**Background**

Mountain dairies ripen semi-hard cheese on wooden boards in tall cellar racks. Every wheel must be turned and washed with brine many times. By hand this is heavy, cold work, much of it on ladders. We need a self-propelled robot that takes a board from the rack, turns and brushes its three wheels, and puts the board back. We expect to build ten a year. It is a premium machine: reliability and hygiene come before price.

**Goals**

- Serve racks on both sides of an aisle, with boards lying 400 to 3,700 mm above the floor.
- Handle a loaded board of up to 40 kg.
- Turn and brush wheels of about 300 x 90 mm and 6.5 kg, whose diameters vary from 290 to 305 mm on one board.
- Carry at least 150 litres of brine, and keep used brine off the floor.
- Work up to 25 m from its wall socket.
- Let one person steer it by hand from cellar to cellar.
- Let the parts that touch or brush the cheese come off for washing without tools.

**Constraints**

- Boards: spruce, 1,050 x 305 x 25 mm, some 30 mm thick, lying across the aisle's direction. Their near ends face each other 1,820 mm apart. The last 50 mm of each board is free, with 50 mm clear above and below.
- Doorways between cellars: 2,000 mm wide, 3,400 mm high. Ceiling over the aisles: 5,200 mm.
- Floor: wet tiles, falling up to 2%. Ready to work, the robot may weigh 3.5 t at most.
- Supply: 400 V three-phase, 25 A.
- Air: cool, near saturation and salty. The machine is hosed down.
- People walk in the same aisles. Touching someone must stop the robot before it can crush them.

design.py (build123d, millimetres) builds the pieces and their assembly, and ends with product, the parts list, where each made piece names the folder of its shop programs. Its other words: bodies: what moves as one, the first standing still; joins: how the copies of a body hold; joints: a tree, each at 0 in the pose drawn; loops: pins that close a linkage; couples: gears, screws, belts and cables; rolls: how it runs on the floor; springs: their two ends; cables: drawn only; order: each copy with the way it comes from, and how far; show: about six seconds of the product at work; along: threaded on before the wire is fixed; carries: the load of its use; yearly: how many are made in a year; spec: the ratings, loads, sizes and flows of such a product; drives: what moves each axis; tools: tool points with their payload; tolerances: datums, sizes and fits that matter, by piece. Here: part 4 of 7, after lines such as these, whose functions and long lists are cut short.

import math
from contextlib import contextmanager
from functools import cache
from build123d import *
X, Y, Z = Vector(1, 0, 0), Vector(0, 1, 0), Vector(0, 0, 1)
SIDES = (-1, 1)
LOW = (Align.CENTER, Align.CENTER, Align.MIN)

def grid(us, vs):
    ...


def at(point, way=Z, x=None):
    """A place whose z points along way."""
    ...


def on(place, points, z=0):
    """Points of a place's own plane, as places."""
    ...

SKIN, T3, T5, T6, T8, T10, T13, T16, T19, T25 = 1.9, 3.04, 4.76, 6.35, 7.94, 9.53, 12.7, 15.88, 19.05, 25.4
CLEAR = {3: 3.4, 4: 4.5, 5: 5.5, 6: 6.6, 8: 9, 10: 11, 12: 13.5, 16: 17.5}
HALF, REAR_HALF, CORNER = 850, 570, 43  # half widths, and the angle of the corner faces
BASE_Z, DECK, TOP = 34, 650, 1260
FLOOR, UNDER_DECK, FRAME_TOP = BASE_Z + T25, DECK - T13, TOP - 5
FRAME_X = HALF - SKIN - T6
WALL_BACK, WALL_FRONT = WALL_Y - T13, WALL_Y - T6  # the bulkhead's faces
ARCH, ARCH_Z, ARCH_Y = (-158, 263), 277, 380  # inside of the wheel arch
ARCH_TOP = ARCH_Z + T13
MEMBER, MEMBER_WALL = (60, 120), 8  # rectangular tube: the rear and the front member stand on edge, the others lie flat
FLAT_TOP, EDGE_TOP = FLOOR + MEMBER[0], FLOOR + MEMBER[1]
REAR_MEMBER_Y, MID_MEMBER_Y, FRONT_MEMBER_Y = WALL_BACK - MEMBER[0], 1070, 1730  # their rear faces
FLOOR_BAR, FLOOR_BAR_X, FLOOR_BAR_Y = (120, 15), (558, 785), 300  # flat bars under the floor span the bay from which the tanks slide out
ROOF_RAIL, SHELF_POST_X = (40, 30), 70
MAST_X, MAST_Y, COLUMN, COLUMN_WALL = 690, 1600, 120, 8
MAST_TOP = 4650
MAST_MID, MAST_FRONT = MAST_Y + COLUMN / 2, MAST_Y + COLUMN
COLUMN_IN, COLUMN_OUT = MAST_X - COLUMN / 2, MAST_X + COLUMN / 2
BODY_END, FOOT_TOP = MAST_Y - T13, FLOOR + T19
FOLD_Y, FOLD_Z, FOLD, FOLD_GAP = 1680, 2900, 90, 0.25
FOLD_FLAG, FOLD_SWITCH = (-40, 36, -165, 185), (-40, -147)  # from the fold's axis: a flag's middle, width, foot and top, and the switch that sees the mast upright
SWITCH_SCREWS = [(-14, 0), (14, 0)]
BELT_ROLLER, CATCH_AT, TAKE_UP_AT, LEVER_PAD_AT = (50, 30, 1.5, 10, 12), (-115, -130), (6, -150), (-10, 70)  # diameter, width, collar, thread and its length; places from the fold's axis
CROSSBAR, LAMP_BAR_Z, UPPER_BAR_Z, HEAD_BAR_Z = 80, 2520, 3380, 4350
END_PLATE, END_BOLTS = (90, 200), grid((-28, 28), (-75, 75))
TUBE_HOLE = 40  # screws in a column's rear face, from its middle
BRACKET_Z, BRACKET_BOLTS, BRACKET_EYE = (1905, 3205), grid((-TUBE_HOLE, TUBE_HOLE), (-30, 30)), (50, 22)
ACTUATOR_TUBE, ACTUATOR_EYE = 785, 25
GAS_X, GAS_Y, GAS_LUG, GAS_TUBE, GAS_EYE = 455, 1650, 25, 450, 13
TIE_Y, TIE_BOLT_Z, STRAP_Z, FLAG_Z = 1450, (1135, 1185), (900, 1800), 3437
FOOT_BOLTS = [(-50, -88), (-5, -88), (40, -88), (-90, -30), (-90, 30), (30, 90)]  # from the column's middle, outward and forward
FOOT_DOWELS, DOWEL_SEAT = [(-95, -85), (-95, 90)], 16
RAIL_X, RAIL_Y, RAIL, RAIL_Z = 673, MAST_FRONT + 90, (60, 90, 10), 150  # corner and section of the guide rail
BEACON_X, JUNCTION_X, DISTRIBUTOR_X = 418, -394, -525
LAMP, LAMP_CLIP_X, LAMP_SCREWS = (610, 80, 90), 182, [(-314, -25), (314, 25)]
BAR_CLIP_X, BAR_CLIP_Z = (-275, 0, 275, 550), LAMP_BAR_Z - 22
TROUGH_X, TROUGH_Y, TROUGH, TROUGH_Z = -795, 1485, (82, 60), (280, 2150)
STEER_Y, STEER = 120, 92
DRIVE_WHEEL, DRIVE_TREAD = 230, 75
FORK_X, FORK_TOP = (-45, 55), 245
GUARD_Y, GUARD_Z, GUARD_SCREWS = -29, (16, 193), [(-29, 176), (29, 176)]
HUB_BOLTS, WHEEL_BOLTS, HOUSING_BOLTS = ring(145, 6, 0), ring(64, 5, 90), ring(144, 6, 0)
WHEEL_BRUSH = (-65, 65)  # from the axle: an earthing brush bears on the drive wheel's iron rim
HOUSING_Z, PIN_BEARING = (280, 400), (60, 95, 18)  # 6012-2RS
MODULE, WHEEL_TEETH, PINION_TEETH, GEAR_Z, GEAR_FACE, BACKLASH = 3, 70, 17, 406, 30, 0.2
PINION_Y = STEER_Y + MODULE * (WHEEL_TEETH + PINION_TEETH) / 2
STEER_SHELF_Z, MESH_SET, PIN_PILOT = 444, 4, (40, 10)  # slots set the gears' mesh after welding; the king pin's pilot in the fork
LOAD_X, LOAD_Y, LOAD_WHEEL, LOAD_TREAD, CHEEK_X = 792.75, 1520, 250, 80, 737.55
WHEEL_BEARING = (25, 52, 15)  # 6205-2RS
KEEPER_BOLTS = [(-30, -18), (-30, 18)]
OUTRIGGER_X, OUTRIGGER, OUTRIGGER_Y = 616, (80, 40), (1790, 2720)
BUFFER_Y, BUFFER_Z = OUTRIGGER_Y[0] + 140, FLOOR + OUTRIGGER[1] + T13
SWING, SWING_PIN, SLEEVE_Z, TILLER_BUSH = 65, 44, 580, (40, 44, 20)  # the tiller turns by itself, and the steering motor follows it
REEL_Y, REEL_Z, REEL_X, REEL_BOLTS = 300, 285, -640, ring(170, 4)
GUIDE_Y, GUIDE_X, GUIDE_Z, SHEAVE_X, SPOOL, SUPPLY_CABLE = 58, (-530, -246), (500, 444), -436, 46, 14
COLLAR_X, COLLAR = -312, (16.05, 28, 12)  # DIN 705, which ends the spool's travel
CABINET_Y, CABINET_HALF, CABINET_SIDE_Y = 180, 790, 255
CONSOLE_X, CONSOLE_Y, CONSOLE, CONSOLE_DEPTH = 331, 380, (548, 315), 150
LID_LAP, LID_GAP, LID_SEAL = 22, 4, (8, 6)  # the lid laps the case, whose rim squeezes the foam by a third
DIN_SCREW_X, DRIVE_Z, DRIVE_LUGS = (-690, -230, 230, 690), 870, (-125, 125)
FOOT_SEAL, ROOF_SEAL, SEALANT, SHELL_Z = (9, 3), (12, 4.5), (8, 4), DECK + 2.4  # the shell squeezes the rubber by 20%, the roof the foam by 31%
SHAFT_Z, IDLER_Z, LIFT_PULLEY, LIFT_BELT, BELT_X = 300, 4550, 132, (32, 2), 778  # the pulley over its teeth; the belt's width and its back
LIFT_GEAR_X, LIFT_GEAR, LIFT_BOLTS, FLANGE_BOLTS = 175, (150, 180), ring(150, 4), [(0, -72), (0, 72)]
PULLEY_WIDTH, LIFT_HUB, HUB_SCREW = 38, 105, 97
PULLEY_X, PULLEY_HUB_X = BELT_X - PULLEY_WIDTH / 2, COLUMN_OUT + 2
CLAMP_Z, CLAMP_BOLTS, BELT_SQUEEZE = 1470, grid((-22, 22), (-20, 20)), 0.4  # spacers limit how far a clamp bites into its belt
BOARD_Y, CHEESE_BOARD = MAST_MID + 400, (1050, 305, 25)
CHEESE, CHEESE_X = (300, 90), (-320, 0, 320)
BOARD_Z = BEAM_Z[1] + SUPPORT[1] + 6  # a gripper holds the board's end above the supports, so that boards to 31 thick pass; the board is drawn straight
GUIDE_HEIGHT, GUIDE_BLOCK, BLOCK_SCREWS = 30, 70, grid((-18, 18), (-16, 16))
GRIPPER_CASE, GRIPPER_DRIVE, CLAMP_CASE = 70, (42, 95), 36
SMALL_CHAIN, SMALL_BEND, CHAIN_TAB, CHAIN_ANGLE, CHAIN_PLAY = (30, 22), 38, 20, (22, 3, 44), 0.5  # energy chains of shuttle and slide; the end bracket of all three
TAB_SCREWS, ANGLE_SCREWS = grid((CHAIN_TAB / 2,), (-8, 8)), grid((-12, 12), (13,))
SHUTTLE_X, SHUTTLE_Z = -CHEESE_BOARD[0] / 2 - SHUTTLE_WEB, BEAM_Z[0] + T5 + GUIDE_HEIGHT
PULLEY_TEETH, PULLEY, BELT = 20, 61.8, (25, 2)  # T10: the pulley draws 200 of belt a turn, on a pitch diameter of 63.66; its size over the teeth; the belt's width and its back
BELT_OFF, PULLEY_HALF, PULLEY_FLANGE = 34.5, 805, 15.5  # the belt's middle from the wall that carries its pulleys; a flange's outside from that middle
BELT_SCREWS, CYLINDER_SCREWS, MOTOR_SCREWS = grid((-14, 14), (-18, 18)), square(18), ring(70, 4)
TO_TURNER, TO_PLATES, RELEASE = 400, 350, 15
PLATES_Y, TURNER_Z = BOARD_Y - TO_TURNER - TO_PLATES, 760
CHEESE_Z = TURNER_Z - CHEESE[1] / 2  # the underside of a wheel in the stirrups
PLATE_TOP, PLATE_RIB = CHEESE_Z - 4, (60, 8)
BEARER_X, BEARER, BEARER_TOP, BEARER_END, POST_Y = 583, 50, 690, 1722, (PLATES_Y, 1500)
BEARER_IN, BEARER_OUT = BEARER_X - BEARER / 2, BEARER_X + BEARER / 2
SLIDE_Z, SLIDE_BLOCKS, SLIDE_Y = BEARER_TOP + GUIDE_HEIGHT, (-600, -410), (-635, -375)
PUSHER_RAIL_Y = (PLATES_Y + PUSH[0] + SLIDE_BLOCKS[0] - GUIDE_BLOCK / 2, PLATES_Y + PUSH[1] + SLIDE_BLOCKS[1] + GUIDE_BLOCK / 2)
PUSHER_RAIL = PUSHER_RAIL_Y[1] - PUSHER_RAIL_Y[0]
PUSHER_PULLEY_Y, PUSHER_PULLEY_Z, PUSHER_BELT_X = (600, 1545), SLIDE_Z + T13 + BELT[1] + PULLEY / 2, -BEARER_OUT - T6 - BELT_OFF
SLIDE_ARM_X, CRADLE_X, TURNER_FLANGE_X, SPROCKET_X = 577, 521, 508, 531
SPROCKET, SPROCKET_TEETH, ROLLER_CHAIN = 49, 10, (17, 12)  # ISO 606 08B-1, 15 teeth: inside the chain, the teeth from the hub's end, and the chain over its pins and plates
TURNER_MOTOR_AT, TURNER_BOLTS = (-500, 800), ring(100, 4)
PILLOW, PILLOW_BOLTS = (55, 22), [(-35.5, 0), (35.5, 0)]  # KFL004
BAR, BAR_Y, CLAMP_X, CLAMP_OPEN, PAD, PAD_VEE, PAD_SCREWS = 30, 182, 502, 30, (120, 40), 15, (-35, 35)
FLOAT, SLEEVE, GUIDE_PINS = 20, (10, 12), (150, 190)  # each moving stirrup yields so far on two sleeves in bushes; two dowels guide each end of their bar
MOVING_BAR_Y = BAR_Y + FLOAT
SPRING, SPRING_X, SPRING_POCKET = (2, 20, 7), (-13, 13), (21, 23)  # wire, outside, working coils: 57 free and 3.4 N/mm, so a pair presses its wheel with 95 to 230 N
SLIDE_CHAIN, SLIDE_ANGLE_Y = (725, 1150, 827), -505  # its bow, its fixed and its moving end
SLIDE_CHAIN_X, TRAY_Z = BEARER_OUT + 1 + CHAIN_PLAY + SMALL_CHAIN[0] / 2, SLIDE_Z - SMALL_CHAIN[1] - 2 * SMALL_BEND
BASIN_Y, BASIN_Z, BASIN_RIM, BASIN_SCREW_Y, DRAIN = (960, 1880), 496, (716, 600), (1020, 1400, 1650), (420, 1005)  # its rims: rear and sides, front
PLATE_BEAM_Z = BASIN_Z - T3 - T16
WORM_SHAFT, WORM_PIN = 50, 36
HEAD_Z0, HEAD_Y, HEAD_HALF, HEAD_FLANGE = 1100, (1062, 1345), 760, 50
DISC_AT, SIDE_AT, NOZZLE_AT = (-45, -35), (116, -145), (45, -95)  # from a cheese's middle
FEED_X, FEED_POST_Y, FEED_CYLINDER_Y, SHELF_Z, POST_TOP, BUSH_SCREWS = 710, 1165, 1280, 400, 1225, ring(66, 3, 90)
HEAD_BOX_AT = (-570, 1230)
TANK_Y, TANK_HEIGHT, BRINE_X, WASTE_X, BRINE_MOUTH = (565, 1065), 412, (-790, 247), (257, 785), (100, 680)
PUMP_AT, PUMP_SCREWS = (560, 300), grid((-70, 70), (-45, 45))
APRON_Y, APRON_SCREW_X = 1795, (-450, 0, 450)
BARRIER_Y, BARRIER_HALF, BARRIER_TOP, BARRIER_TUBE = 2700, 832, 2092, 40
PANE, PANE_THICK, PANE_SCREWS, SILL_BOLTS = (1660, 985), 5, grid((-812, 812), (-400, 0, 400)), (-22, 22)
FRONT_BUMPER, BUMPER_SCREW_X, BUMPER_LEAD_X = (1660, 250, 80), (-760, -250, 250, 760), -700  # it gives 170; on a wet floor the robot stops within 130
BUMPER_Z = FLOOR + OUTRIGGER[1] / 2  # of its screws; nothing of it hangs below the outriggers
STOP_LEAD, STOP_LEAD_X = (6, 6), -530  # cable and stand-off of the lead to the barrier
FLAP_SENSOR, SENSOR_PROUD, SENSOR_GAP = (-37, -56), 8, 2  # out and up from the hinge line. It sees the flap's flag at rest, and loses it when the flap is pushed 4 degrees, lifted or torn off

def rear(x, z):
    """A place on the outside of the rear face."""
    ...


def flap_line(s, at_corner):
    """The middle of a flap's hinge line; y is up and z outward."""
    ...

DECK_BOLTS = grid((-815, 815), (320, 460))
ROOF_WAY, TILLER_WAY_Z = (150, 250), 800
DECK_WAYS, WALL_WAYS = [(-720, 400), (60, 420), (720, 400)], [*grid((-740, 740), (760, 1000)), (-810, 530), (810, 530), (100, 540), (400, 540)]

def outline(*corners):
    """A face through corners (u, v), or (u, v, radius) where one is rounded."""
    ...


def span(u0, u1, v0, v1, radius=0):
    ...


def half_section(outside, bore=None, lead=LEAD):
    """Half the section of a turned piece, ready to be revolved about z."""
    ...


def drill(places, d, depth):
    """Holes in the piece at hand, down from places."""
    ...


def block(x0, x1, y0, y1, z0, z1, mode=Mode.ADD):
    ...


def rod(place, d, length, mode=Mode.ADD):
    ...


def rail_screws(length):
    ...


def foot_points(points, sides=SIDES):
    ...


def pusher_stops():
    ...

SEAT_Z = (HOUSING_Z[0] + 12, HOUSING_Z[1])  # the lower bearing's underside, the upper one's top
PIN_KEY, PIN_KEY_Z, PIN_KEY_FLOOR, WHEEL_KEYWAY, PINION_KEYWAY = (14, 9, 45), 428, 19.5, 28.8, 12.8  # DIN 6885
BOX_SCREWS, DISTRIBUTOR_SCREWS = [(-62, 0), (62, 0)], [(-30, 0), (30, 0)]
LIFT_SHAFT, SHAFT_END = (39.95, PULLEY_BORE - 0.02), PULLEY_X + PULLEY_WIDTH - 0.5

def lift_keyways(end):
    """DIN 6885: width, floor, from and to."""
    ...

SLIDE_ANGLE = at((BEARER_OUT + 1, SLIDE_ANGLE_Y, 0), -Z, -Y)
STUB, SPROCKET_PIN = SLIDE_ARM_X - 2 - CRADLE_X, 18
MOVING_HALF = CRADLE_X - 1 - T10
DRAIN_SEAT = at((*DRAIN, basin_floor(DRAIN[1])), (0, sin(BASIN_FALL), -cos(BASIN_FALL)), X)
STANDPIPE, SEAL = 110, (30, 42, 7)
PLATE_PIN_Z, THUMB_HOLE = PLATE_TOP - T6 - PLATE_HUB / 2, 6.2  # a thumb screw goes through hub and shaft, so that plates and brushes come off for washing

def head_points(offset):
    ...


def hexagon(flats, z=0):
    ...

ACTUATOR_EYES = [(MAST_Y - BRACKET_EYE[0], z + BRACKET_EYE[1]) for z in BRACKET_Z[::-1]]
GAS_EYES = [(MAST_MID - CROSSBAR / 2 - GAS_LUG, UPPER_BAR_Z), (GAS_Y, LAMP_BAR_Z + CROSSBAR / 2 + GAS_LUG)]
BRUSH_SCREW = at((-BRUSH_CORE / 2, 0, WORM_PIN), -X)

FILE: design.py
# ======== Cabinet gear
def make_drive_unit(width, depth):
    with BuildPart() as p:
        extrude(span(-width / 2, width / 2, DRIVE_LUGS[0] - 10, DRIVE_LUGS[1] + 10, 3), amount=3)
        extrude(span(-width / 2, width / 2, DRIVE_LUGS[0] + 12, DRIVE_LUGS[1] - 12, 3), amount=depth)
        with Locations(*[(0, v, depth) for v in (-85, -45, 60)]):
            Box(width - 24, 24, 10, align=LOW)  # plugs
        drill([Pos(0, v, 3) for v in DRIVE_LUGS], CLEAR[5], 3)
    return p.part


def make_din_rail():
    """EN 60715, 35 x 7.5."""
    right = [(13.5, 0), (13.5, 6.5), (17.5, 6.5), (17.5, 7.5), (12.5, 7.5), (12.5, 1)]
    with BuildPart() as p:
        extrude(Plane.YZ * outline(*right, *[(-y, z) for y, z in right[::-1]]), amount=DIN_SCREW_X[-1] + 20, both=True)
        with BuildSketch():
            with Locations(*[(x, 0) for x in DIN_SCREW_X]):
                SlotOverall(18, 5.2)
        extrude(amount=1, mode=Mode.SUBTRACT)
    return p.part


def make_rail_unit(width, height, depth):
    """Clips on the EN 60715 rail."""
    with BuildPart() as p:
        side = [(height / 2, 4), (height / 2, 0.6 * depth), (height / 4, 0.6 * depth), (height / 4, depth)]
        clip = [(17, 4), (17, 6.5), (17.5, 6.5), (17.5, 7.5)]
        extrude(Plane.YZ * outline(*side, *[(-y, z) for y, z in side[::-1]], *[(-y, z) for y, z in clip], *clip[::-1]), amount=width / 2, both=True)
    return p.part


def make_pillar(d, flats, length, stud_length, depth):
    with BuildPart() as p:
        extrude(hexagon(flats), amount=length)
        rod(Pos(0, 0, -stud_length), d, stud_length)
        drill([Pos(0, 0, length)], d, depth)
    return p.part


def make_cable_entry(hole, wall):
    """Its flange lies on z = 0, and its lip behind the wall. Each cable has a membrane of its own; they are drawn as one, whole"""
    with BuildPart() as p:
        revolve(half_section([(hole + 2, -wall - 2.5, -wall), (hole + 0.4, -wall, 0), (hole + 8, 0, 2.5)], lead=0), Axis.Z)
        drill([Pos(0, 0, 1.5)], hole - 2, wall + 4)
    return p.part


def make_cable_clamp(d, stand_off):
    """The cable runs along x"""
    with BuildPart() as p:
        with BuildSketch(Plane.YZ):
            add(span(-12, 12, 0, 2))
            add(span(-3, 3, 0, stand_off))
            with Locations((0, stand_off)):
                Circle(d / 2 + 2.5)
                Circle(d / 2, mode=Mode.SUBTRACT)
        extrude(amount=10, both=True)
    return p.part


def make_clinch_nut():
    with BuildPart() as p:
        revolve(half_section([(5.4, -0.9, 0), (7.9, 0, 2)], [(4, -0.9, 2)], lead=0), Axis.Z)
    return p.part


def make_lid_seal():
    with BuildPart() as p:
        with BuildSketch():
            Rectangle(CONSOLE[0] - 1, CONSOLE[1])
            Rectangle(CONSOLE[0] - 1 - 2 * LID_SEAL[0], CONSOLE[1] - 2 * LID_SEAL[0], mode=Mode.SUBTRACT)
        extrude(amount=LID_SEAL[1])
    return p.part


def make_cabinet_seal():
    def edge(inset):
        right = [(CABINET_HALF - inset / 2, CABINET_Y + inset), (HALF - inset, CABINET_SIDE_Y + inset / 3), (HALF - inset, 490)]
        return [(-x, y) for x, y in right[::-1]] + right

    with BuildPart() as p:
        extrude(outline(*edge(-1), *edge(FOOT_SEAL[0] - 1)[::-1]), amount=FOOT_SEAL[1])
    return p.part


def make_roof_seal():
    with BuildPart() as p:
        block(-FRAME_X, FRAME_X, -ROOF_SEAL[0] / 2, ROOF_SEAL[0] / 2, 0, ROOF_SEAL[1])
    return p.part


def make_deck_sealant():
    """Shuts the slit between the deck and the walls round it"""
    x, y, (width, height) = FRAME_X, WALL_BACK, SEALANT
    with BuildPart() as p:
        extrude(outline((-x, 490), (width - x, 490), (width - x, y - width), (x - width, y - width), (x - width, 490), (x, 490), (x, y), (-x, y)), amount=height)
    return p.part


def bumper_screws():
    return [at((x, 0, 0), -Y) for x in BUMPER_SCREW_X]

def make_front_bumper():
    """A foam body with two switching strips, on an aluminium rail"""
    (width, depth, height), low = FRONT_BUMPER, FLOOR - BUMPER_Z
    with BuildPart() as p:
        extrude(Plane.YZ * outline((0, low), (depth, low, 30), (depth, low + height, 30), (0, low + height)), amount=width / 2, both=True)
        drill(bumper_screws(), 6, 12)
    return p.part


# ======== Where each copy stands, in the order of assembly
# Screws and studs without a lock nut, but for the thumb screws, are set with a medium threadlocker, which is not drawn
places, bodies, joins, springs, order = {}, {"frame": []}, [], [], []
benches, EARTH_STUDS, ROLLERS = [order], {}, {}
HANDS = {-1: "left", 1: "right"}


def copy_of(name, place, body):
    places.setdefault(name, []).append(place)
    bodies.setdefault(body, []).append(f"{name}-{len(places[name])}")
    return bodies[body][-1]


def step(copies, *path):
    """path: straight moves from the place outward, or a word for what is wound in place."""
    way = {"in_place": path[0]} if path and isinstance(path[0], str) else {"path": [[round(v, 2) for v in move] for move in path]} if path else {}
    benches[-1].append({"put": copies, **way})


def put(name, place, *path, body="frame", **held):
    """One copy; held names its joins, as weld=[copies]."""
    copy = copy_of(name, place, body)
    step([copy], *path)
    joins.extend([copy, other, kind] for kind, others in held.items() for other in others)
    return copy


def unit(parts, *path):
    """The parts of one bought unit, each as (name, place, body)."""
    copies = [copy_of(*part) for part in parts]
    step(copies, *path)
    return copies


@contextmanager
def group(name, *path):
    benches.append([])
    yield
    steps = benches.pop()
    benches[-1].append({"group": name, "steps": steps})
    step(["@" + name], *path)


def up(place, length=1):
    return Plane(place).z_dir * length


def screw(name, heads, body="frame", then=()):
    """Screws that go in the same way share a step; then: their further way out."""
    ways = {}
    for head in heads:
        ways.setdefault(tuple(round(v, 2) for v in up(head, int(name.rpartition("x")[2]) + 3)), []).append(copy_of(name, head, body))
    for way, copies in ways.items():
        step(copies, way, *then)


def cross_pin(name, hub, z, length, body, pressed, way=1):
    place = hub * at((-way * length / 2, 0, z), X * way)
    put(name, place, up(place, length + 4), body=body, press=[pressed])


def bearing(name, place, way, inner, outer, seat):
    rings = unit([(name + " inner ring", place, inner), (name + " outer ring", place, outer)], way)
    joins.append([rings[1], seat, "press"])
    return rings


def earth_stud(name, place, on_, body="frame"):
    EARTH_STUDS[name] = place.position + up(place, 14), up(place)
    put("Earth stud", place, up(place, 16), body=body, weld=[on_])


def cable_entry(hole, place, wall_, body="frame"):
    put(f"Cable entry {hole}", place, up(place, 18), body=body, press=[wall_])


def lead_clip(point, way, along, on_):
    put("Cable clamp 6", at(point, way, along), way * 15, weld=[on_])


def washered(name, washer, thick, seats, body):
    for seat in seats:
        put(washer, seat, up(seat, 5), body=body)
    screw(name, [seat * Pos(0, 0, thick) for seat in seats], body)


def end_washer(place, body):
    washered("Hex bolt M10x20", "Large washer M10", 2.5, [place], body)


def chain_end(seat, body):
    put("Chain end", seat, up(seat, 20), body=body)
    screw("Button screw M5x8", on(seat, ANGLE_SCREWS, CHAIN_ANGLE[1]), body)


def small_chain(name, seat, body, *way):
    put(name, seat, *way, body=body)
    screw("Button screw M5x8", on(seat, TAB_SCREWS, 3), body)


def roller(kind, name, seat, body, *way):
    """A wheel on its stud, which turns as a body of its own."""
    ROLLERS[name] = body, seat
    unit([(f"{kind} stud", seat, body), (f"{kind} wheel", seat, name)], *way)


def side(s, inner, thick):
    """Where a plate begins, along x, that lies outward from inner."""
    return inner if s > 0 else -inner - thick


def handed(s):
    return Rot(0, 90 - 90 * s, 0)


FLIP = Rot(180, 0, 0)

# ---- Chassis
base = put("Base plate", Pos(0, 0, FLOOR))
soles = {s: put("Mast sole", Pos(0, 0, BASE_Z + T25 / 2) * handed(s), X * s * 100, weld=[base]) for s in SIDES}
for s, x in grid(SIDES, FLOOR_BAR_X):
    put("Floor bar", Pos(s * x, 0, FLOOR - T8), Z * -30, weld=[base, soles[s]])
rear_member = put("Cross member", Pos(0, REAR_MEMBER_Y + MEMBER[0] / 2, (FLOOR + EDGE_TOP) / 2), Z * 100, weld=[base])
mid_member = put("Cross member", at((0, MID_MEMBER_Y + MEMBER[1] / 2, (FLOOR + FLAT_TOP) / 2), Y, X), Z * 100, weld=[base])
front_member = put("Front member", Pos(0, FRONT_MEMBER_Y + MEMBER[0] / 2, (FLOOR + EDGE_TOP) / 2), Z * 100, weld=[base, *soles.values()])
side_members = {}
for s in SIDES:
    middle = (s * (BEARER_IN - MEMBER[1] / 2), (MID_MEMBER_Y + MEMBER[1] + FRONT_MEMBER_Y) / 2, (FLOOR + FLAT_TOP) / 2)
    side_members[s] = put("Side member", at(middle, -X * s, Y), Z * 150, weld=[base, soles[s], mid_member, front_member])
    put("Member cap", Pos(side(s, BEARER_IN, T5), FRONT_MEMBER_Y + MEMBER[0] / 2, (FLOOR + EDGE_TOP) / 2), X * s * 30, weld=[front_member])
lead_clip((-600, TANK_Y[1] + 45, FLAT_TOP), Z, X, mid_member)
lead_clip((STOP_LEAD_X, 1500, FLAT_TOP), Z, Y, side_members[-1])
wall = put("Bulkhead", Pos(0, WALL_FRONT, 0), Y * 100, weld=[base, rear_member])
waist = put("Waist rail", at((0, WALL_FRONT + BEARER / 2, BEARER_TOP - 1.5 * BEARER), -Z, X), Y * 100, weld=[wall])
arch = [put("Arch side", Pos(x, 0, 0), Z * 150, weld=[base, rear_member]) for x in (ARCH[0] - T13, ARCH[1])]
arch.append(put("Arch front", Pos(0, ARCH_Y, 0), Z * 250, weld=[base, *arch]))
roof = put("Arch roof", Pos(0, STEER_Y, ARCH_Z), Z * 100, weld=arch)
rear_frame = put("Rear frame", Pos(), Z * 300, weld=[base, roof])
for x in (GUIDE_X[0] - T6, GUIDE_X[1]):
    put("Guide bracket", Pos(x, 0, 0), Y * 50, weld=[rear_frame])
put("Reel plate", Pos(REEL_X, REEL_Y, REEL_Z), Z * 150, weld=[base, rear_member, wall])
shelf_posts = [put("Shelf post", at((s * SHELF_POST_X, REAR_MEMBER_Y + MEMBER[0] / 2, (EDGE_TOP + STEER_SHELF_Z) / 2), -Y, Z), Z * 100, weld=[rear_member]) for s in SIDES]
put("Steering shelf", Pos(0, PINION_Y, STEER_SHELF_Z), Z * 100, weld=[wall, *shelf_posts])
put("Lift drive plate", Pos(LIFT_GEAR_X - LIFT_GEAR[0] / 2, MAST_MID, SHAFT_Z), Z * 150, weld=[base, front_member])
roof_rail = put("Roof rail", at((0, WALL_BACK - ROOF_RAIL[0] / 2, FRAME_TOP - ROOF_RAIL[1] / 2), -Z, X), Y * -100, weld=[wall])
frames, posts, bearers, outriggers = {}, {}, {}, []
for s in SIDES:
    cheeks = [put("Wheel cheek", Pos(side(s, x, T13), LOAD_Y, LOAD_WHEEL / 2), Z * 100, weld=[soles[s]]) for x in (CHEEK_X, 2 * LOAD_X - CHEEK_X - T13)]
    outrigger = put("Outrigger", Pos(s * OUTRIGGER_X, OUTRIGGER_Y[0], FLOOR + OUTRIGGER[1] / 2), Z * 100, weld=[soles[s]])
    outriggers.append(outrigger)
    put("Buffer pad", Pos(s * OUTRIGGER_X, BUFFER_Y, BUFFER_Z), Z * 30, weld=[outrigger])
    for u in SILL_BOLTS:
        put("Crush sleeve", Pos(s * OUTRIGGER_X + u, BARRIER_Y, FLOOR + OUTRIGGER[1] / 2), Z * 50, weld=[outrigger])
    posts[s] = [put("Bearer post", Pos(s * BEARER_X, y, FLOOR), Z * 100, weld=[foot, side_members[s]]) for y, foot in zip(POST_Y, (base, soles[s]))]
    bearers[s] = put("Bearer", Pos(s * BEARER_X, 0, BEARER_TOP - BEARER / 2), Z * 100, weld=[wall, waist, *posts[s]])
    frames[s] = put("Side frame", Pos(side(s, FRAME_X, T6), 0, 0), X * s * 100, weld=[base, soles[s], rear_member, mid_member, wall, waist, roof_rail, cheeks[1]])
    put("Deck ledger", Pos(s * DECK_BOLTS[-1][0], (DECK_BOLTS[0][1] + DECK_BOLTS[1][1]) / 2, UNDER_DECK), Z * 50, weld=[frames[s]])
    put("Feed shelf", Pos(s * FEED_X, 0, SHELF_Z - T13 / 2) * handed(s), Y * -250, weld=[frames[s], posts[s][0]])
    put("Post bracket", Pos(s * FEED_X, FEED_POST_Y, POST_TOP) * Rot(0, 0, 90 - 90 * s), Z * 100, weld=[frames[s]])
put("Bumper rail", Pos(0, OUTRIGGER_Y[1], BUMPER_Z), Y * 50, weld=outriggers)
for y in (2000, 2500):
    lead_clip((OUTRIGGER[0] / 2 - OUTRIGGER_X, y, FLOOR + OUTRIGGER[1] / 2), X, Y, outriggers[0])
put("Plate beam", Pos(0, PLATES_Y, PLATE_BEAM_Z), Y * -150, weld=[posts[s][0] for s in SIDES])
tray = at((SLIDE_CHAIN_X, SLIDE_CHAIN[1], TRAY_Z), Z, Y)
put("Chain tray", tray, X * 45, Y * -90, Z * 700, weld=[bearers[1]])
for name, y in zip(("Pusher motor plate", "Pusher idler plate"), PUSHER_PULLEY_Y):
    put(name, Pos(-BEARER_OUT, y, PUSHER_PULLEY_Z), Z * 100, weld=[bearers[-1]])
tie = put("Top tie", Pos(0, TIE_Y, FRAME_TOP - 20), Z * 100, weld=frames.values())
for s in SIDES:
    stub = put("Tie stub", Pos(s * MAST_X, BODY_END, FRAME_TOP - 20), Z * 100, weld=[tie])
    put("Tie plate", Pos(s * MAST_X, MAST_Y, 0), Y * 50, weld=[stub])
    for x, y in foot_points(FOOT_DOWELS, [s]):
        put("Dowel 12x30", Pos(x, y, FLOOR - DOWEL_SEAT), Z * 30, press=[soles[s]])
for x, z in WALL_WAYS:
    cable_entry(44, at((x, WALL_FRONT, z), Y), wall)
cable_entry(50, Pos(*ROOF_WAY, ARCH_TOP), roof)

# ---- Load wheels
for s in SIDES:
    body, hub = f"{HANDS[s]} wheel", at((s * LOAD_X, LOAD_Y, LOAD_WHEEL / 2), X * s)
    with group(body, Z * 260):
        wheel = put("Load wheel", hub, body=body)
        for t in SIDES:
            seat = hub * handed(t) * Pos(0, 0, LOAD_TREAD / 2 - WHEEL_BEARING[2])
            bearing("Bearing 6205", seat, up(seat, 20), "frame", body, wheel)
            put("Wheel spacer", seat * Pos(0, 0, WHEEL_BEARING[2]), up(seat, 10))
    put("Wheel axle", hub * Pos(0, 0, CHEEK_X - LOAD_X), X * s * 115)
    put("Axle keeper", Pos(side(s, CHEEK_X - T6, T6), LOAD_Y, LOAD_WHEEL / 2), Y * -110, X * s * -60, Z * 1300)
    screw("Cap screw M8x16", [at((s * (CHEEK_X - T6), LOAD_Y + u, LOAD_WHEEL / 2 + v), -X * s) for u, v in KEEPER_BOLTS])

# ---- Steering head
flange = at((0, PINION_Y, STEER_SHELF_Z + T13), -Z, Y)
unit([("Steering gearmotor", flange, "frame"), ("Steering gearmotor shaft", flange, "pinion")], Z * 100, Y * -60, Z * 750)
screw("Button screw M8x25", on(flange, TURNER_BOLTS, T13))
axis = Pos(0, STEER_Y, 0)
with group("king pin housing", Z * 12, X * 250, Z * 400):
    housing = put("King pin housing", axis)
    king_rings = [bearing("Bearing 6012", axis * Pos(0, 0, z), way, "steering", "frame", housing)[0] for z, way in ((SEAT_Z[0], Z * -40), (SEAT_Z[1] - PIN_BEARING[2], Z * 30))]
screw("Cap screw M10x25", on(axis, HOUSING_BOLTS, ARCH_TOP + 14))
gear = at((0, STEER_Y, GEAR_Z), Z, Y)
put("Steering wheel", gear, X * 250, Z * 250, body="steering")
with group("drive unit", Z * -480):
    fork = put("Fork top", Pos(0, STEER_Y, FORK_TOP), body="steering")
    leg = put("Fork leg", Pos(FORK_X[1], STEER_Y, DRIVE_WHEEL / 2), Z * -50, body="steering", weld=[fork])
    put("Fork nose", Pos(0, GUARD_Y + T3, 0), Y * -50, body="steering", weld=[fork, leg])
    earth_stud("fork", Pos(20, STEER_Y + 75, FORK_TOP), fork, "steering")
    put("King pin", at((0, STEER_Y, 0), Z, Y), Z * 50, body="steering", weld=[fork], press=king_rings)
    put("Key 14x9x45", at((0, STEER_Y + PIN_KEY_FLOOR, PIN_KEY_Z), Z, Y), Y * 20, body="steering")
    flange = at((FORK_X[1], STEER_Y, DRIVE_WHEEL / 2), -X, Y)
    unit([("Hub gearmotor", flange, "steering"), ("Hub gearmotor output", flange, "drive wheel")], X * 80)
    screw("Cap screw M8x25", on(flange * FLIP, HUB_BOLTS, 12), "steering")
    hub = flange * Pos(0, 0, FORK_X[1])
    put("Drive wheel", hub, X * -100, body="drive wheel")
    screw("Hex bolt M10x25", on(hub, WHEEL_BOLTS, -3), "drive wheel")
    put("Earthing brush", at((FORK_X[1], STEER_Y + WHEEL_BRUSH[0], DRIVE_WHEEL / 2 + WHEEL_BRUSH[1]), X, Y), X * 25, body="steering")
    put("Wheel guard", Pos(0, GUARD_Y, 0), Y * -120, body="steering")
    screw("Flanged screw M6x10", [Pos(0, GUARD_Y, 0) * rear(*h) for h in GUARD_SCREWS], "steering")
screw("Set screw M10x16", [gear * at((0, -41, GEAR_FACE + 10), -Y)], "steering")
pinion = at((0, PINION_Y, GEAR_Z - 1), Z, Y)
put("Steering pinion", pinion, Z * -55, X * -100, body="pinion")
screw("Set screw M6x10", [pinion * at((0, 20, -9), Y)], "pinion", [X * -150])

# ---- Cable reel, bumper sensors and pump
BUMPER_SENSORS = {}
for s, at_corner in grid(SIDES, (False, True)):
    hand = s if at_corner else -s  # the side of the flag on which it stands
    stand = flap_line(s, at_corner) * Pos(hand * (T3 / 2 + SENSOR_GAP + SENSOR_PROUD + T6 / 2), 0, 0)
    seat = BUMPER_SENSORS[s, at_corner] = stand * at((hand * T6 / 2, *FLAP_SENSOR[::-1]), -X * hand)
    put("Bumper sensor bracket", stand, Z * 30, weld=[base])
    put("Bumper sensor", seat, up(seat, -20))
for name, z in (("Guide sheave", GUIDE_Z[1]), ("Guide spool", GUIDE_Z[0])):
    with group(name.lower(), Y * 120):
        put("Guide rod", at((GUIDE_X[0], GUIDE_Y, z), X))
        put(name, at((SHEAVE_X, GUIDE_Y, z), X), X * -130, body="cable guide")
        if z == GUIDE_Z[0]:
            collar = at((COLLAR_X, GUIDE_Y, z), X, Y)
            put("Guide collar", collar, X * 90)
            screw("Set screw M6x8", [collar * at((COLLAR[0] / 2 + 8, 0, 0), X)])
    screw("Cap screw M8x20", [at((x + s * T6, GUIDE_Y, z), X * s) for s, x in zip(SIDES, GUIDE_X)])
reel = at((REEL_X, REEL_Y, REEL_Z), X, Y)
unit([("Reel housing", reel, "frame"), ("Reel drum", reel, "reel"), ("Cable coil", reel, "reel")], Z * 600)
screw("Hex bolt M10x25", on(reel * FLIP, REEL_BOLTS, T13))
put("Brine pump", Pos(*PUMP_AT, FLOOR), Z * 600)
screw("Cap screw M6x16", on(Pos(*PUMP_AT, FLOOR + 6), PUMP_SCREWS))
with group("deck", Z * 76, Y * -80, Z * 650):
    deck = put("Deck", Pos(0, 0, UNDER_DECK))
    sleeve = put("Tiller sleeve", axis, Z * -30, weld=[deck])
    for z, way in ((SLEEVE_Z, -Z), (DECK, Z)):
        put("Tiller bush", at((0, STEER_Y, z), way), way * 25, press=[sleeve])
    for way in DECK_WAYS:
        cable_entry(50, Pos(*way, DECK), deck)
    put("Cabinet seal", Pos(0, 0, DECK), Z * 10, glue=[deck])
screw("Hex bolt M10x25", on(Pos(0, 0, DECK), DECK_BOLTS))
put("Deck sealant", Pos(0, 0, DECK), "poured", glue=[deck, wall])


# ---- Lower mast
def column(s, upper, body):
    """Two tubes, stitched together, with their rail."""
    tier, ends = ("Upper", (FOLD_Z + FOLD_GAP, MAST_TOP)) if upper else ("Lower", (RAIL_Z, FOLD_Z - FOLD_GAP))
    tubes = [put(f"{tier} left tube", Pos(s * MAST_X - COLUMN / 4, MAST_MID, 0), body=body)]
    tubes.append(put(f"{tier} right tube", Pos(s * MAST_X + COLUMN / 4, MAST_MID, 0), X * 50, body=body, weld=tubes))
    inner, outer = tubes[::s]
    put(f"{tier} rail", Pos(s * RAIL_X, RAIL_Y, sum(ends) / 2) * handed(s), Y * 50, body=body, weld=[inner])
    return inner, outer


def inner_face(s, z, off=0):
    return at((s * (COLUMN_IN - off), MAST_MID, z), -X * s, Y)


def crossbar(name, z, body):
    bar = put(name, Pos(0, MAST_MID, z), body=body)
    for s in SIDES:
        put("Crossbar end", inner_face(s, z, T16), X * s * 30, body=body, weld=[bar])
    return bar


def fork_lugs(name, eye, gap, thick, toward, body, foot):
    for t in SIDES:
        put(name, at(Vector(eye) + X * t * (gap + 1 + thick) / 2, X, toward.cross(X) * -1), toward * -30, body=body, weld=[foot])


def actuator_bracket(s, upper, body):
    seat = at((s * MAST_X, MAST_Y, BRACKET_Z[upper]), -Y, X)
    with group(f"{HANDS[s]} {'upper' if upper else 'lower'} bracket", Y * -60):
        plate = put("Actuator plate", seat, body=body)
        fork_lugs("Actuator lug", (s * MAST_X, *ACTUATOR_EYES[not upper]), ACTUATOR_EYE, T13, Y, body, plate)
    screw("Cap screw M8x25", on(seat, BRACKET_BOLTS, T13), body)


for s in SIDES:
    with group(f"{HANDS[s]} lower column", Z * 60, Y * 1200):
        inner, outer = column(s, False, "frame")
        put("Mast foot", Pos(s * MAST_X, MAST_MID, FLOOR + T19 / 2) * handed(s), Z * -50, weld=[inner, outer])
        put("Bearing pad", inner_face(s, SHAFT_Z), X * s * -30, weld=[inner])
        put("Crossbar pad", inner_face(s, LAMP_BAR_Z), X * s * -30, weld=[inner])
        cheeks = [put("Lower cheek", Pos(side(s, x, T13), FOLD_Y, FOLD_Z), X * s * t * 30, weld=[tube]) for t, x, tube in ((-1, COLUMN_IN - T13, inner), (1, COLUMN_OUT, outer))]
        for t, cheek_ in zip(SIDES, cheeks):
            put("Fold bush", at((s * (MAST_X + t * (COLUMN / 2 + T13)), FOLD_Y, FOLD_Z), X * s * t), X * s * t * 20, press=[cheek_])
        seat = at((s * (COLUMN_IN - T13), FOLD_Y + FOLD_SWITCH[0], FOLD_Z + FOLD_SWITCH[1]), -X * s, Y)
        put("Fold switch", seat, X * s * -20)
        screw("Cap screw M3x16", on(seat, SWITCH_SCREWS, 5))
        y, z = FOLD_Y + CATCH_AT[0], FOLD_Z + CATCH_AT[1]
        put("Belt catch", Pos(side(s, COLUMN_OUT, T10), y, z), X * s * 30, weld=[outer])
        roller("Belt roller", f"{HANDS[s]} catch roller", at((s * (COLUMN_OUT + T10), y, z), X * s), "frame", X * s * 20)
        if s < 0:
            with group("chain trough", Y * -100):
                trough = put("Chain trough", Pos(TROUGH_X, TROUGH_Y, 0))
                put("Chain bracket", Pos(TROUGH_X, 0, 0), Y * -30, weld=[trough])
                for z in STRAP_Z:
                    put("Trough strap", Pos(-MAST_X, MAST_Y, z), X * 30, weld=[trough])
            screw("Button screw M8x12", [at((-MAST_X + t * TUBE_HOLE, MAST_Y - T3, z), -Y) for t in SIDES for z in STRAP_Z])
    for x, y in foot_points(FOOT_BOLTS, [s]):
        screw("Hex bolt M16x35", [Pos(x, y, FOOT_TOP)], then=[Y * 300] if y > MAST_FRONT else [Z * 45, X * s * -300])
    screw("Cap screw M8x25", [at((s * MAST_X + u, BODY_END, z), -Y) for u, z in grid((-TUBE_HOLE, TUBE_HOLE), TIE_BOLT_Z)], then=[X * s * -300, Z * 200])
    actuator_bracket(s, False, "frame")
with group("lamp crossbar", Y * -200):
    bar = crossbar("Lamp crossbar", LAMP_BAR_Z, "frame")
    for s in SIDES:
        fork_lugs("Gas spring lug", (s * GAS_X, *GAS_EYES[1]), GAS_EYE, T6, -Z, "frame", bar)
    for x in BAR_CLIP_X:
        lead_clip((x, MAST_MID - CROSSBAR / 2, BAR_CLIP_Z), -Y, X, bar)
screw("Hex bolt M10x25", [h for s in SIDES for h in on(inner_face(s, LAMP_BAR_Z, T16), END_BOLTS, T13)])
beacon = at((-BEACON_X, MAST_MID, LAMP_BAR_Z - CROSSBAR / 2), -Z)
unit([("Beacon base", beacon, "frame"), ("Beacon lens", beacon, "frame")], Z * -30)
put("Horn", Pos(2 * BEACON_X, 0, 0) * beacon, Z * -30)
seat = at((0, MAST_MID, LAMP_BAR_Z - CROSSBAR / 2), -Z, X)
unit([("Lamp body", seat, "frame"), ("Lamp diffuser", seat, "frame")], Z * -30)
screw("Button screw M5x8", on(seat, LAMP_SCREWS, 3))
seat = at((JUNCTION_X, MAST_MID - CROSSBAR / 2, LAMP_BAR_Z - 5), -Y, X)
put("Junction box", seat, Y * -30)
screw("Cap screw M5x16", on(seat, BOX_SCREWS, 10))
seat = Pos(DISTRIBUTOR_X, MAST_MID, LAMP_BAR_Z + CROSSBAR / 2)
put("Sensor distributor", seat, Z * 30)
screw("Cap screw M5x16", on(seat, DISTRIBUTOR_SCREWS, 8))

# ---- Basin and plates
with group("basin", Z * 22, Y * 1000):
    basin = put("Basin", Pos())
    for s in SIDES:
        put("Basin side", Pos(side(s, BEARER_IN - T3, T3), 0, 0), X * s * 30, weld=[basin])
    put("Drain collar", DRAIN_SEAT, Z * -20, weld=[basin])
    for x in CHEESE_X:
        pipe = put("Standpipe", at((x, PLATES_Y, BASIN_Z), Z, -Y), Z * 50, weld=[basin])
        put("Lip seal", Pos(x, PLATES_Y, BASIN_Z + STANDPIPE - SEAL[2]), Z * 15, press=[pipe])
screw("Flanged screw M6x10", [at((s * (BEARER_IN - T3), y, BEARER_TOP - BEARER / 2), -X * s) for s in SIDES for y in BASIN_SCREW_Y])
for k, x in enumerate(CHEESE_X, 1):
    body, axis = f"plate {k}", at((x, PLATES_Y, 0), Z, -Y)
    flange, floor = axis * Pos(0, 0, PLATE_BEAM_Z), axis * Pos(0, 0, BASIN_Z)
    with group(f"plate drive {k}", Z * -240, Y * -400, X * 1300):
        unit([("Plate gearmotor", flange, "frame"), ("Plate gearmotor shaft", flange, body)])
        spindle = put("Plate spindle", axis, Z * 50, body=body)
        cross_pin("Spring pin 6x28", flange, WORM_PIN, 28, body, spindle)
    washered("Cap screw M6x40", "Bonded seal M6", 1, on(floor, MOTOR_SCREWS, 10), "frame")
    with group(body, Z * 60):
        hub = put("Plate hub", axis * Pos(0, 0, PLATE_TOP - T6), body=body)
        disc = put("Plate disc", axis * Pos(0, 0, PLATE_TOP - T6), Z * 20, body=body, weld=[hub])
        for turn in (30, 150, 270):
            put("Plate rib", axis * Rot(0, 0, turn) * Pos(72, 0, PLATE_TOP), Z * 10, body=body, weld=[disc])
    screw("Thumb screw M6x40", [axis * at((-20, 0, PLATE_PIN_Z), -X)], body)

# ---- Lift drive
gearbox = at((LIFT_GEAR_X, MAST_MID, SHAFT_Z), -X, -Y)
unit([("Lift gearmotor", gearbox, "frame"), ("Lift gearmotor hub", gearbox, "lift shaft")], X * 40, Y * 600)
washered("Hex bolt M10x30", "Large washer M10", 2.5, on(gearbox, LIFT_BOLTS, LIFT_GEAR[0] / 2 + T13), "frame")
for s in SIDES:
    seat, shaft, end = inner_face(s, SHAFT_Z, T16), at((LIFT_GEAR_X, MAST_MID, SHAFT_Z), X * s, Z), SHAFT_END - s * LIFT_GEAR_X
    unit([("Lift bearing", seat, "frame"), ("Lift bearing insert", seat, "lift shaft")], X * s * -50)
    screw("Cap screw M12x35", on(seat, FLANGE_BOLTS, 20))
    put(f"{HANDS[s].title()} lift shaft", shaft, X * s * 1000, body="lift shaft")
    screw("Set screw M6x8", [seat * at((LIFT_SHAFT[0] / 2 + 8, 0, 44), X)], "lift shaft")
    put("Key 12x8x60", shaft * Pos(lift_keyways(end)[0][1], 0, LIFT_HUB - 32), X * s * 70, Z * 20, body="lift shaft")
    screw("Set screw M6x8", [shaft * at((31, 0, HUB_SCREW), X)], "lift shaft", [Y * 150])
    put("Key 10x8x40", shaft * Pos(lift_keyways(end)[1][1], 0, sum(lift_keyways(end)[1][2:]) / 2), Z * 20, body="lift shaft")
    put("Lift pulley", shaft * Pos(0, 0, PULLEY_X - s * LIFT_GEAR_X), X * s * 44.7, Y * 200, body="lift shaft")
    washered("Hex bolt M12x25", "Large washer M12", 4, [shaft * Pos(0, 0, end + 0.5)], "lift shaft")
put("Apron", Pos(0, APRON_Y, FLOOR), Y * 100)
screw("Button screw M6x12", [Pos(x, APRON_Y + 18, FLOOR + SKIN) for x in APRON_SCREW_X], then=[Y * 400, Z * 1500])


# ---- Pusher and turner
def belt_drive(name, motor_wall, idler_wall, thick, body, *idler_way):
    """A servo's pulley and an idler on one wall, with the belt round them."""
    flange = motor_wall * Pos(0, 0, -thick)
    unit([(f"{name} servo", flange, body), (f"{name} servo shaft", flange, f"{name.lower()} pulley")], up(flange, -70))
    screw("Cap screw M6x16", on(motor_wall, MOTOR_SCREWS), body)
    put("Belt pulley", motor_wall, up(flange, 55), body=f"{name.lower()} pulley")
    screw("Set screw M6x10", [motor_wall * at((0, 18, 11), Y)], f"{name.lower()} pulley")
    unit([("Idler stud", idler_wall, body), ("Idler wheel", idler_wall, f"{name.lower()} idler")], up(flange, 8), *idler_way)
    washered("Hex bolt M10x20", "Large washer M10", 2.5, [idler_wall * Pos(0, 0, -thick) * FLIP], body)
    put(f"{name} belt", Pos((idler_wall.position - motor_wall.position) / 2) * motor_wall * Pos(0, 0, BELT_OFF), "wound", body=body)


def belt_clamp(seat, body, *way):
    for place in on(seat, BELT_SCREWS):
        put("Spacer ring 5x1.6", place, Z * 6, *way, body=body)
    put("Belt clamp", seat * Pos(0, 0, BELT[1] - BELT_SQUEEZE), Z * 3.5, *way, body=body)
    screw("Cap screw M5x16", on(seat, BELT_SCREWS, BELT[1] - BELT_SQUEEZE + T6), body)


for s in SIDES:
    rail = at((s * BEARER_X, sum(PUSHER_RAIL_Y) / 2, BEARER_TOP), Z, Y)
    put("Pusher rail", rail, Z * 50)
    screw("Cap screw M5x16", on(rail, rail_screws(PUSHER_RAIL), 10), then=[Z * 20, Y * 1100])
    for y in SLIDE_BLOCKS:
        put("Guide block", at((s * BEARER_X, PLATES_Y + y, BEARER_TOP), Z, Y), Y * 1050, body="slide")
    for y in pusher_stops():
        put("End stop", Pos(s * BEARER_X, y, BEARER_TOP), Z * 20)
cradle, chain_run = Pos(0, PLATES_Y, TURNER_Z), Vector(0, TURNER_MOTOR_AT[0], TURNER_MOTOR_AT[1] - TURNER_Z)
STIRRUPS = {f"stirrup {k}": x for k, x in enumerate(CHEESE_X, 1)}
with group("slide", Z * 120, Y * -132, Z * 500):
    slide = put("Slide plate", Pos(0, PLATES_Y, SLIDE_Z), body="slide")
    chain_end(Pos(0, PLATES_Y, SLIDE_Z) * SLIDE_ANGLE, "slide")
    put("Turner motor plate", Pos(TURNER_FLANGE_X, 0, 0) * Pos(chain_run) * cradle, Z * 50, body="slide", weld=[slide])
    for s in SIDES:
        put("Slide arm", Pos(side(s, SLIDE_ARM_X, T13), 0, 0) * cradle, Z * 50, body="slide", weld=[slide])
    flange = Pos(chain_run) * cradle * at((TURNER_FLANGE_X, 0, 0), X, Z)
    unit([("Turner gearmotor", flange, "slide"), ("Turner gearmotor shaft", flange, "turner sprocket")], X * -60)
    screw("Button screw M8x25", on(flange, TURNER_BOLTS, T13), "slide")
    hub = flange * Pos(0, 0, SPROCKET_X - TURNER_FLANGE_X)
    cross_pin("Spring pin 6x36", hub, SPROCKET_PIN, 36, "turner sprocket", put("Sprocket", hub, X * 24.5, Z * 100, body="turner sprocket"))
    with group("cradle", Z * 150):
        bar = put("Fixed stirrup bar", cradle * Pos(0, -BAR_Y - BAR / 2, 0), body="cradle")
        stubs = {}
        for s, name in zip(SIDES, ("Cradle stub", "Driven stub")):
            end = put("Cradle end", Pos(side(s, CRADLE_X, T10), 0, 0) * cradle, X * s * 30, body="cradle", weld=[bar])
            stubs[s] = put(name, cradle * at((s * CRADLE_X, 0, 0), X * s, Z), X * s * 30, body="cradle", weld=[end])
        hub = cradle * at((SPROCKET_X, 0, 0), X, Z)
        cross_pin("Spring pin 6x36", hub, SPROCKET_PIN, 36, "cradle", put("Sprocket", hub, X * 60, body="cradle"))
        for s in SIDES:
            seat = cradle * at((s * SLIDE_ARM_X, 0, 0), -X * s, Y)
            joins.append([unit([("Turner bearing", seat, "slide"), ("Turner bearing insert", seat, "cradle")], X * s * 30)[1], stubs[s], "press"])
        with group("moving bar", Z * 60):
            bar = put("Moving stirrup bar", cradle * Pos(0, MOVING_BAR_Y + BAR / 2, 0), body="clamp")
            shoes = {s: put("Bar shoe", Pos(side(s, MOVING_HALF, T10), 0, 0) * cradle, X * s * 30, body="clamp", weld=[bar]) for s in SIDES}
            for body, x in STIRRUPS.items():
                sleeves = [cradle * at((x + u, BAR_Y, 0), Y) for u in PAD_SCREWS]
                for seat in sleeves:
                    put("Stirrup bush", seat * Pos(0, 0, FLOAT), Y * 35, body="clamp", press=[bar])
                    put("Stirrup sleeve", seat, Y * -35, body=body)
                for u in SPRING_X:
                    seat = cradle * at((x + u, BAR_Y, 0), Y)
                    spring = put("Stirrup spring", seat, Y * -30, body=body)
                    springs.append({"copy": spring, "from": ["clamp", list(seat.position + Y * (FLOAT + SPRING_POCKET[1]))], "to": [body, list(seat.position)]})
                put("Stirrup", cradle * Pos(x, 0, 0), Y * -60, body=body)
                put("Stirrup pad", cradle * Pos(x, 0, 0), Y * -60, body=body)
                washered("Cap screw M6x70", "Large washer M6", 1.6, [seat * Pos(0, 0, FLOAT + BAR) for seat in sleeves], body)
        for s in SIDES:
            for y in GUIDE_PINS:
                put("Dowel 12x20", cradle * at((s * MOVING_HALF, y, 0), X * s), X * s * 25, body="clamp", press=[shoes[s]])
            unit([("Clamp cylinder", cradle * at((s * CLAMP_X, -BAR_Y, 0), Y), "cradle"), ("Clamp cylinder rod", cradle * at((s * CLAMP_X, MOVING_BAR_Y, 0), Y), "clamp")], Z * 60)
        for x in CHEESE_X:
            seat = cradle * Pos(x, 0, 0) * Rot(0, 0, 180)
            put("Stirrup", seat, Z * 80, body="cradle")
            put("Stirrup pad", seat, Y * 60, body="cradle")
        screw("Cap screw M6x45", [cradle * at((x + u, -BAR_Y - BAR, 0), -Y) for x in CHEESE_X for u in PAD_SCREWS], "cradle")
        for y, way, body in ((-BAR_Y - BAR, -Y, "cradle"), (MOVING_BAR_Y + BAR, Y, "clamp")):
            screw("Cap screw M8x45", [cradle * at((s * CLAMP_X, y, 0), way) for s in SIDES], body)
    bolts = [cradle * at((s * (SLIDE_ARM_X + T13), u, v), X * s) for s in SIDES for u, v in PILLOW_BOLTS]
    screw("Button screw M8x35", bolts, "slide")
    for bolt in bolts:
        put("Lock nut M8", bolt * Pos(0, 0, -T13 - PILLOW[1] / 2) * FLIP, up(bolt, -13), body="slide")
    put("Turner chain", cradle * at(chain_run / 2 + X * (SPROCKET_X + SPROCKET_TEETH), X, chain_run), "wound", body="slide")
screw("Cap screw M5x20", [Pos(s * BEARER_X + v, PLATES_Y + y + u, SLIDE_Z + T13) for s in SIDES for y in SLIDE_BLOCKS for u, v in BLOCK_SCREWS], "slide")
belt_drive("Pusher", *[at((-BEARER_OUT - T6, y, PUSHER_PULLEY_Z), -X, -Y) for y in PUSHER_PULLEY_Y], T6, "frame", Z * 120, Y * -250)
belt_clamp(at((PUSHER_BELT_X, PLATES_Y + SLIDE_BLOCKS[0], SLIDE_Z + T13), Z, Y), "slide", X * -60)
small_chain("Slide chain", tray, "frame", Z * 150)
for x in CHEESE_X:
    put("Cheese", Pos(x, PLATES_Y, CHEESE_Z), Y * RELEASE, Z * 120, body="cradle")
    order[-1]["aside"] = {copy: [0, CLAMP_OPEN, 0] for body in ("clamp", *STIRRUPS) for copy in bodies[body]}  # the stirrups open for it

# ---- Brush head and tanks
with group("brush head", Y * -240, Z * 750):
    head = put("Brush beam", Pos(0, 0, HEAD_Z0), body="brush head")
    put("Splash skirt", Pos(), Z * -30, body="brush head", weld=[head])
    for kind, offset, way in (("Disc", DISC_AT, Y), ("Side", SIDE_AT, -Y)):
        for k, (x, y) in enumerate(head_points(offset), 1):
            body, flange = f"{kind.lower()} brush {k}", at((x, y, HEAD_Z0 + T6), -Z, way)
            unit([("Brush gearmotor", flange, "brush head"), ("Brush gearmotor shaft", flange, body)], Z * 70)
            screw("Cap screw M6x16", on(flange, MOTOR_SCREWS, T6), "brush head")
            core, bristles = unit([(f"{kind} brush", flange, body), (f"{kind} bristles", flange, body)], Z * -50)
            joins.append([bristles, core, "glue"])  # the tufts are set in resin
            screw("Thumb screw M6x40", [flange * BRUSH_SCREW], body, then=[Y * -85, Z * -300] * (kind == "Disc"))
    for x, y in head_points(NOZZLE_AT):
        put("Nozzle", at((x, y, HEAD_Z0), -Z), Z * -18, body="brush head")
    seat = Pos(*HEAD_BOX_AT, HEAD_Z0 + T6)
    put("Junction box", seat, Z * 30, body="brush head")
    screw("Cap screw M5x16", on(seat, BOX_SCREWS, 10), "brush head")
    for s in SIDES:
        seat = Pos(s * FEED_X, FEED_POST_Y, HEAD_Z0 + T6)
        put("Feed bush", seat, Z * 110, body="brush head")
        washered("Cap screw M6x20", "Washer M6", 1.6, on(seat, BUSH_SCREWS, 12), "brush head")
        unit([("Feed cylinder", Pos(s * FEED_X, FEED_CYLINDER_Y, SHELF_Z) * Rot(0, 0, 90 - 90 * s), "frame"), ("Feed cylinder rod", Pos(s * FEED_X, FEED_CYLINDER_Y, HEAD_Z0), "brush head")], Z * -60)
        screw("Cap screw M8x20", [Pos(s * FEED_X, FEED_CYLINDER_Y, HEAD_Z0 + T6)], "brush head")
        put("Feed post", Pos(s * FEED_X, FEED_POST_Y, SHELF_Z), Z * -230)
screw("Cap screw M10x30", [Pos(s * FEED_X, FEED_POST_Y, POST_TOP + T13) for s in SIDES])
screw("Cap screw M10x30", [at((s * FEED_X, FEED_POST_Y, SHELF_Z - T13), -Z) for s in SIDES], then=[Z * -170])
screw("Cap screw M5x20", [at((s * FEED_X + u, FEED_CYLINDER_Y + v, SHELF_Z - T13), -Z) for s in SIDES for u, v in CYLINDER_SCREWS], then=[Z * -170, Y * -70])
for name, s in (("Brine tank", -1), ("Waste tank", 1)):
    put(name, Pos(0, 0, FLOOR), X * s * 1100, rests=[base])

# ---- Carriage
for s in SIDES:
    put("Buffer", Pos(s * OUTRIGGER_X, BUFFER_Y, BUFFER_Z), Z * 20)

beam, shuttle = Pos(0, BOARD_Y, 0), Pos(SHUTTLE_X, BOARD_Y, SHUTTLE_Z)
GRIPPER_REACH = BOARD_Z - T6 - SHUTTLE_Z - T6 - GRIPPER_CASE
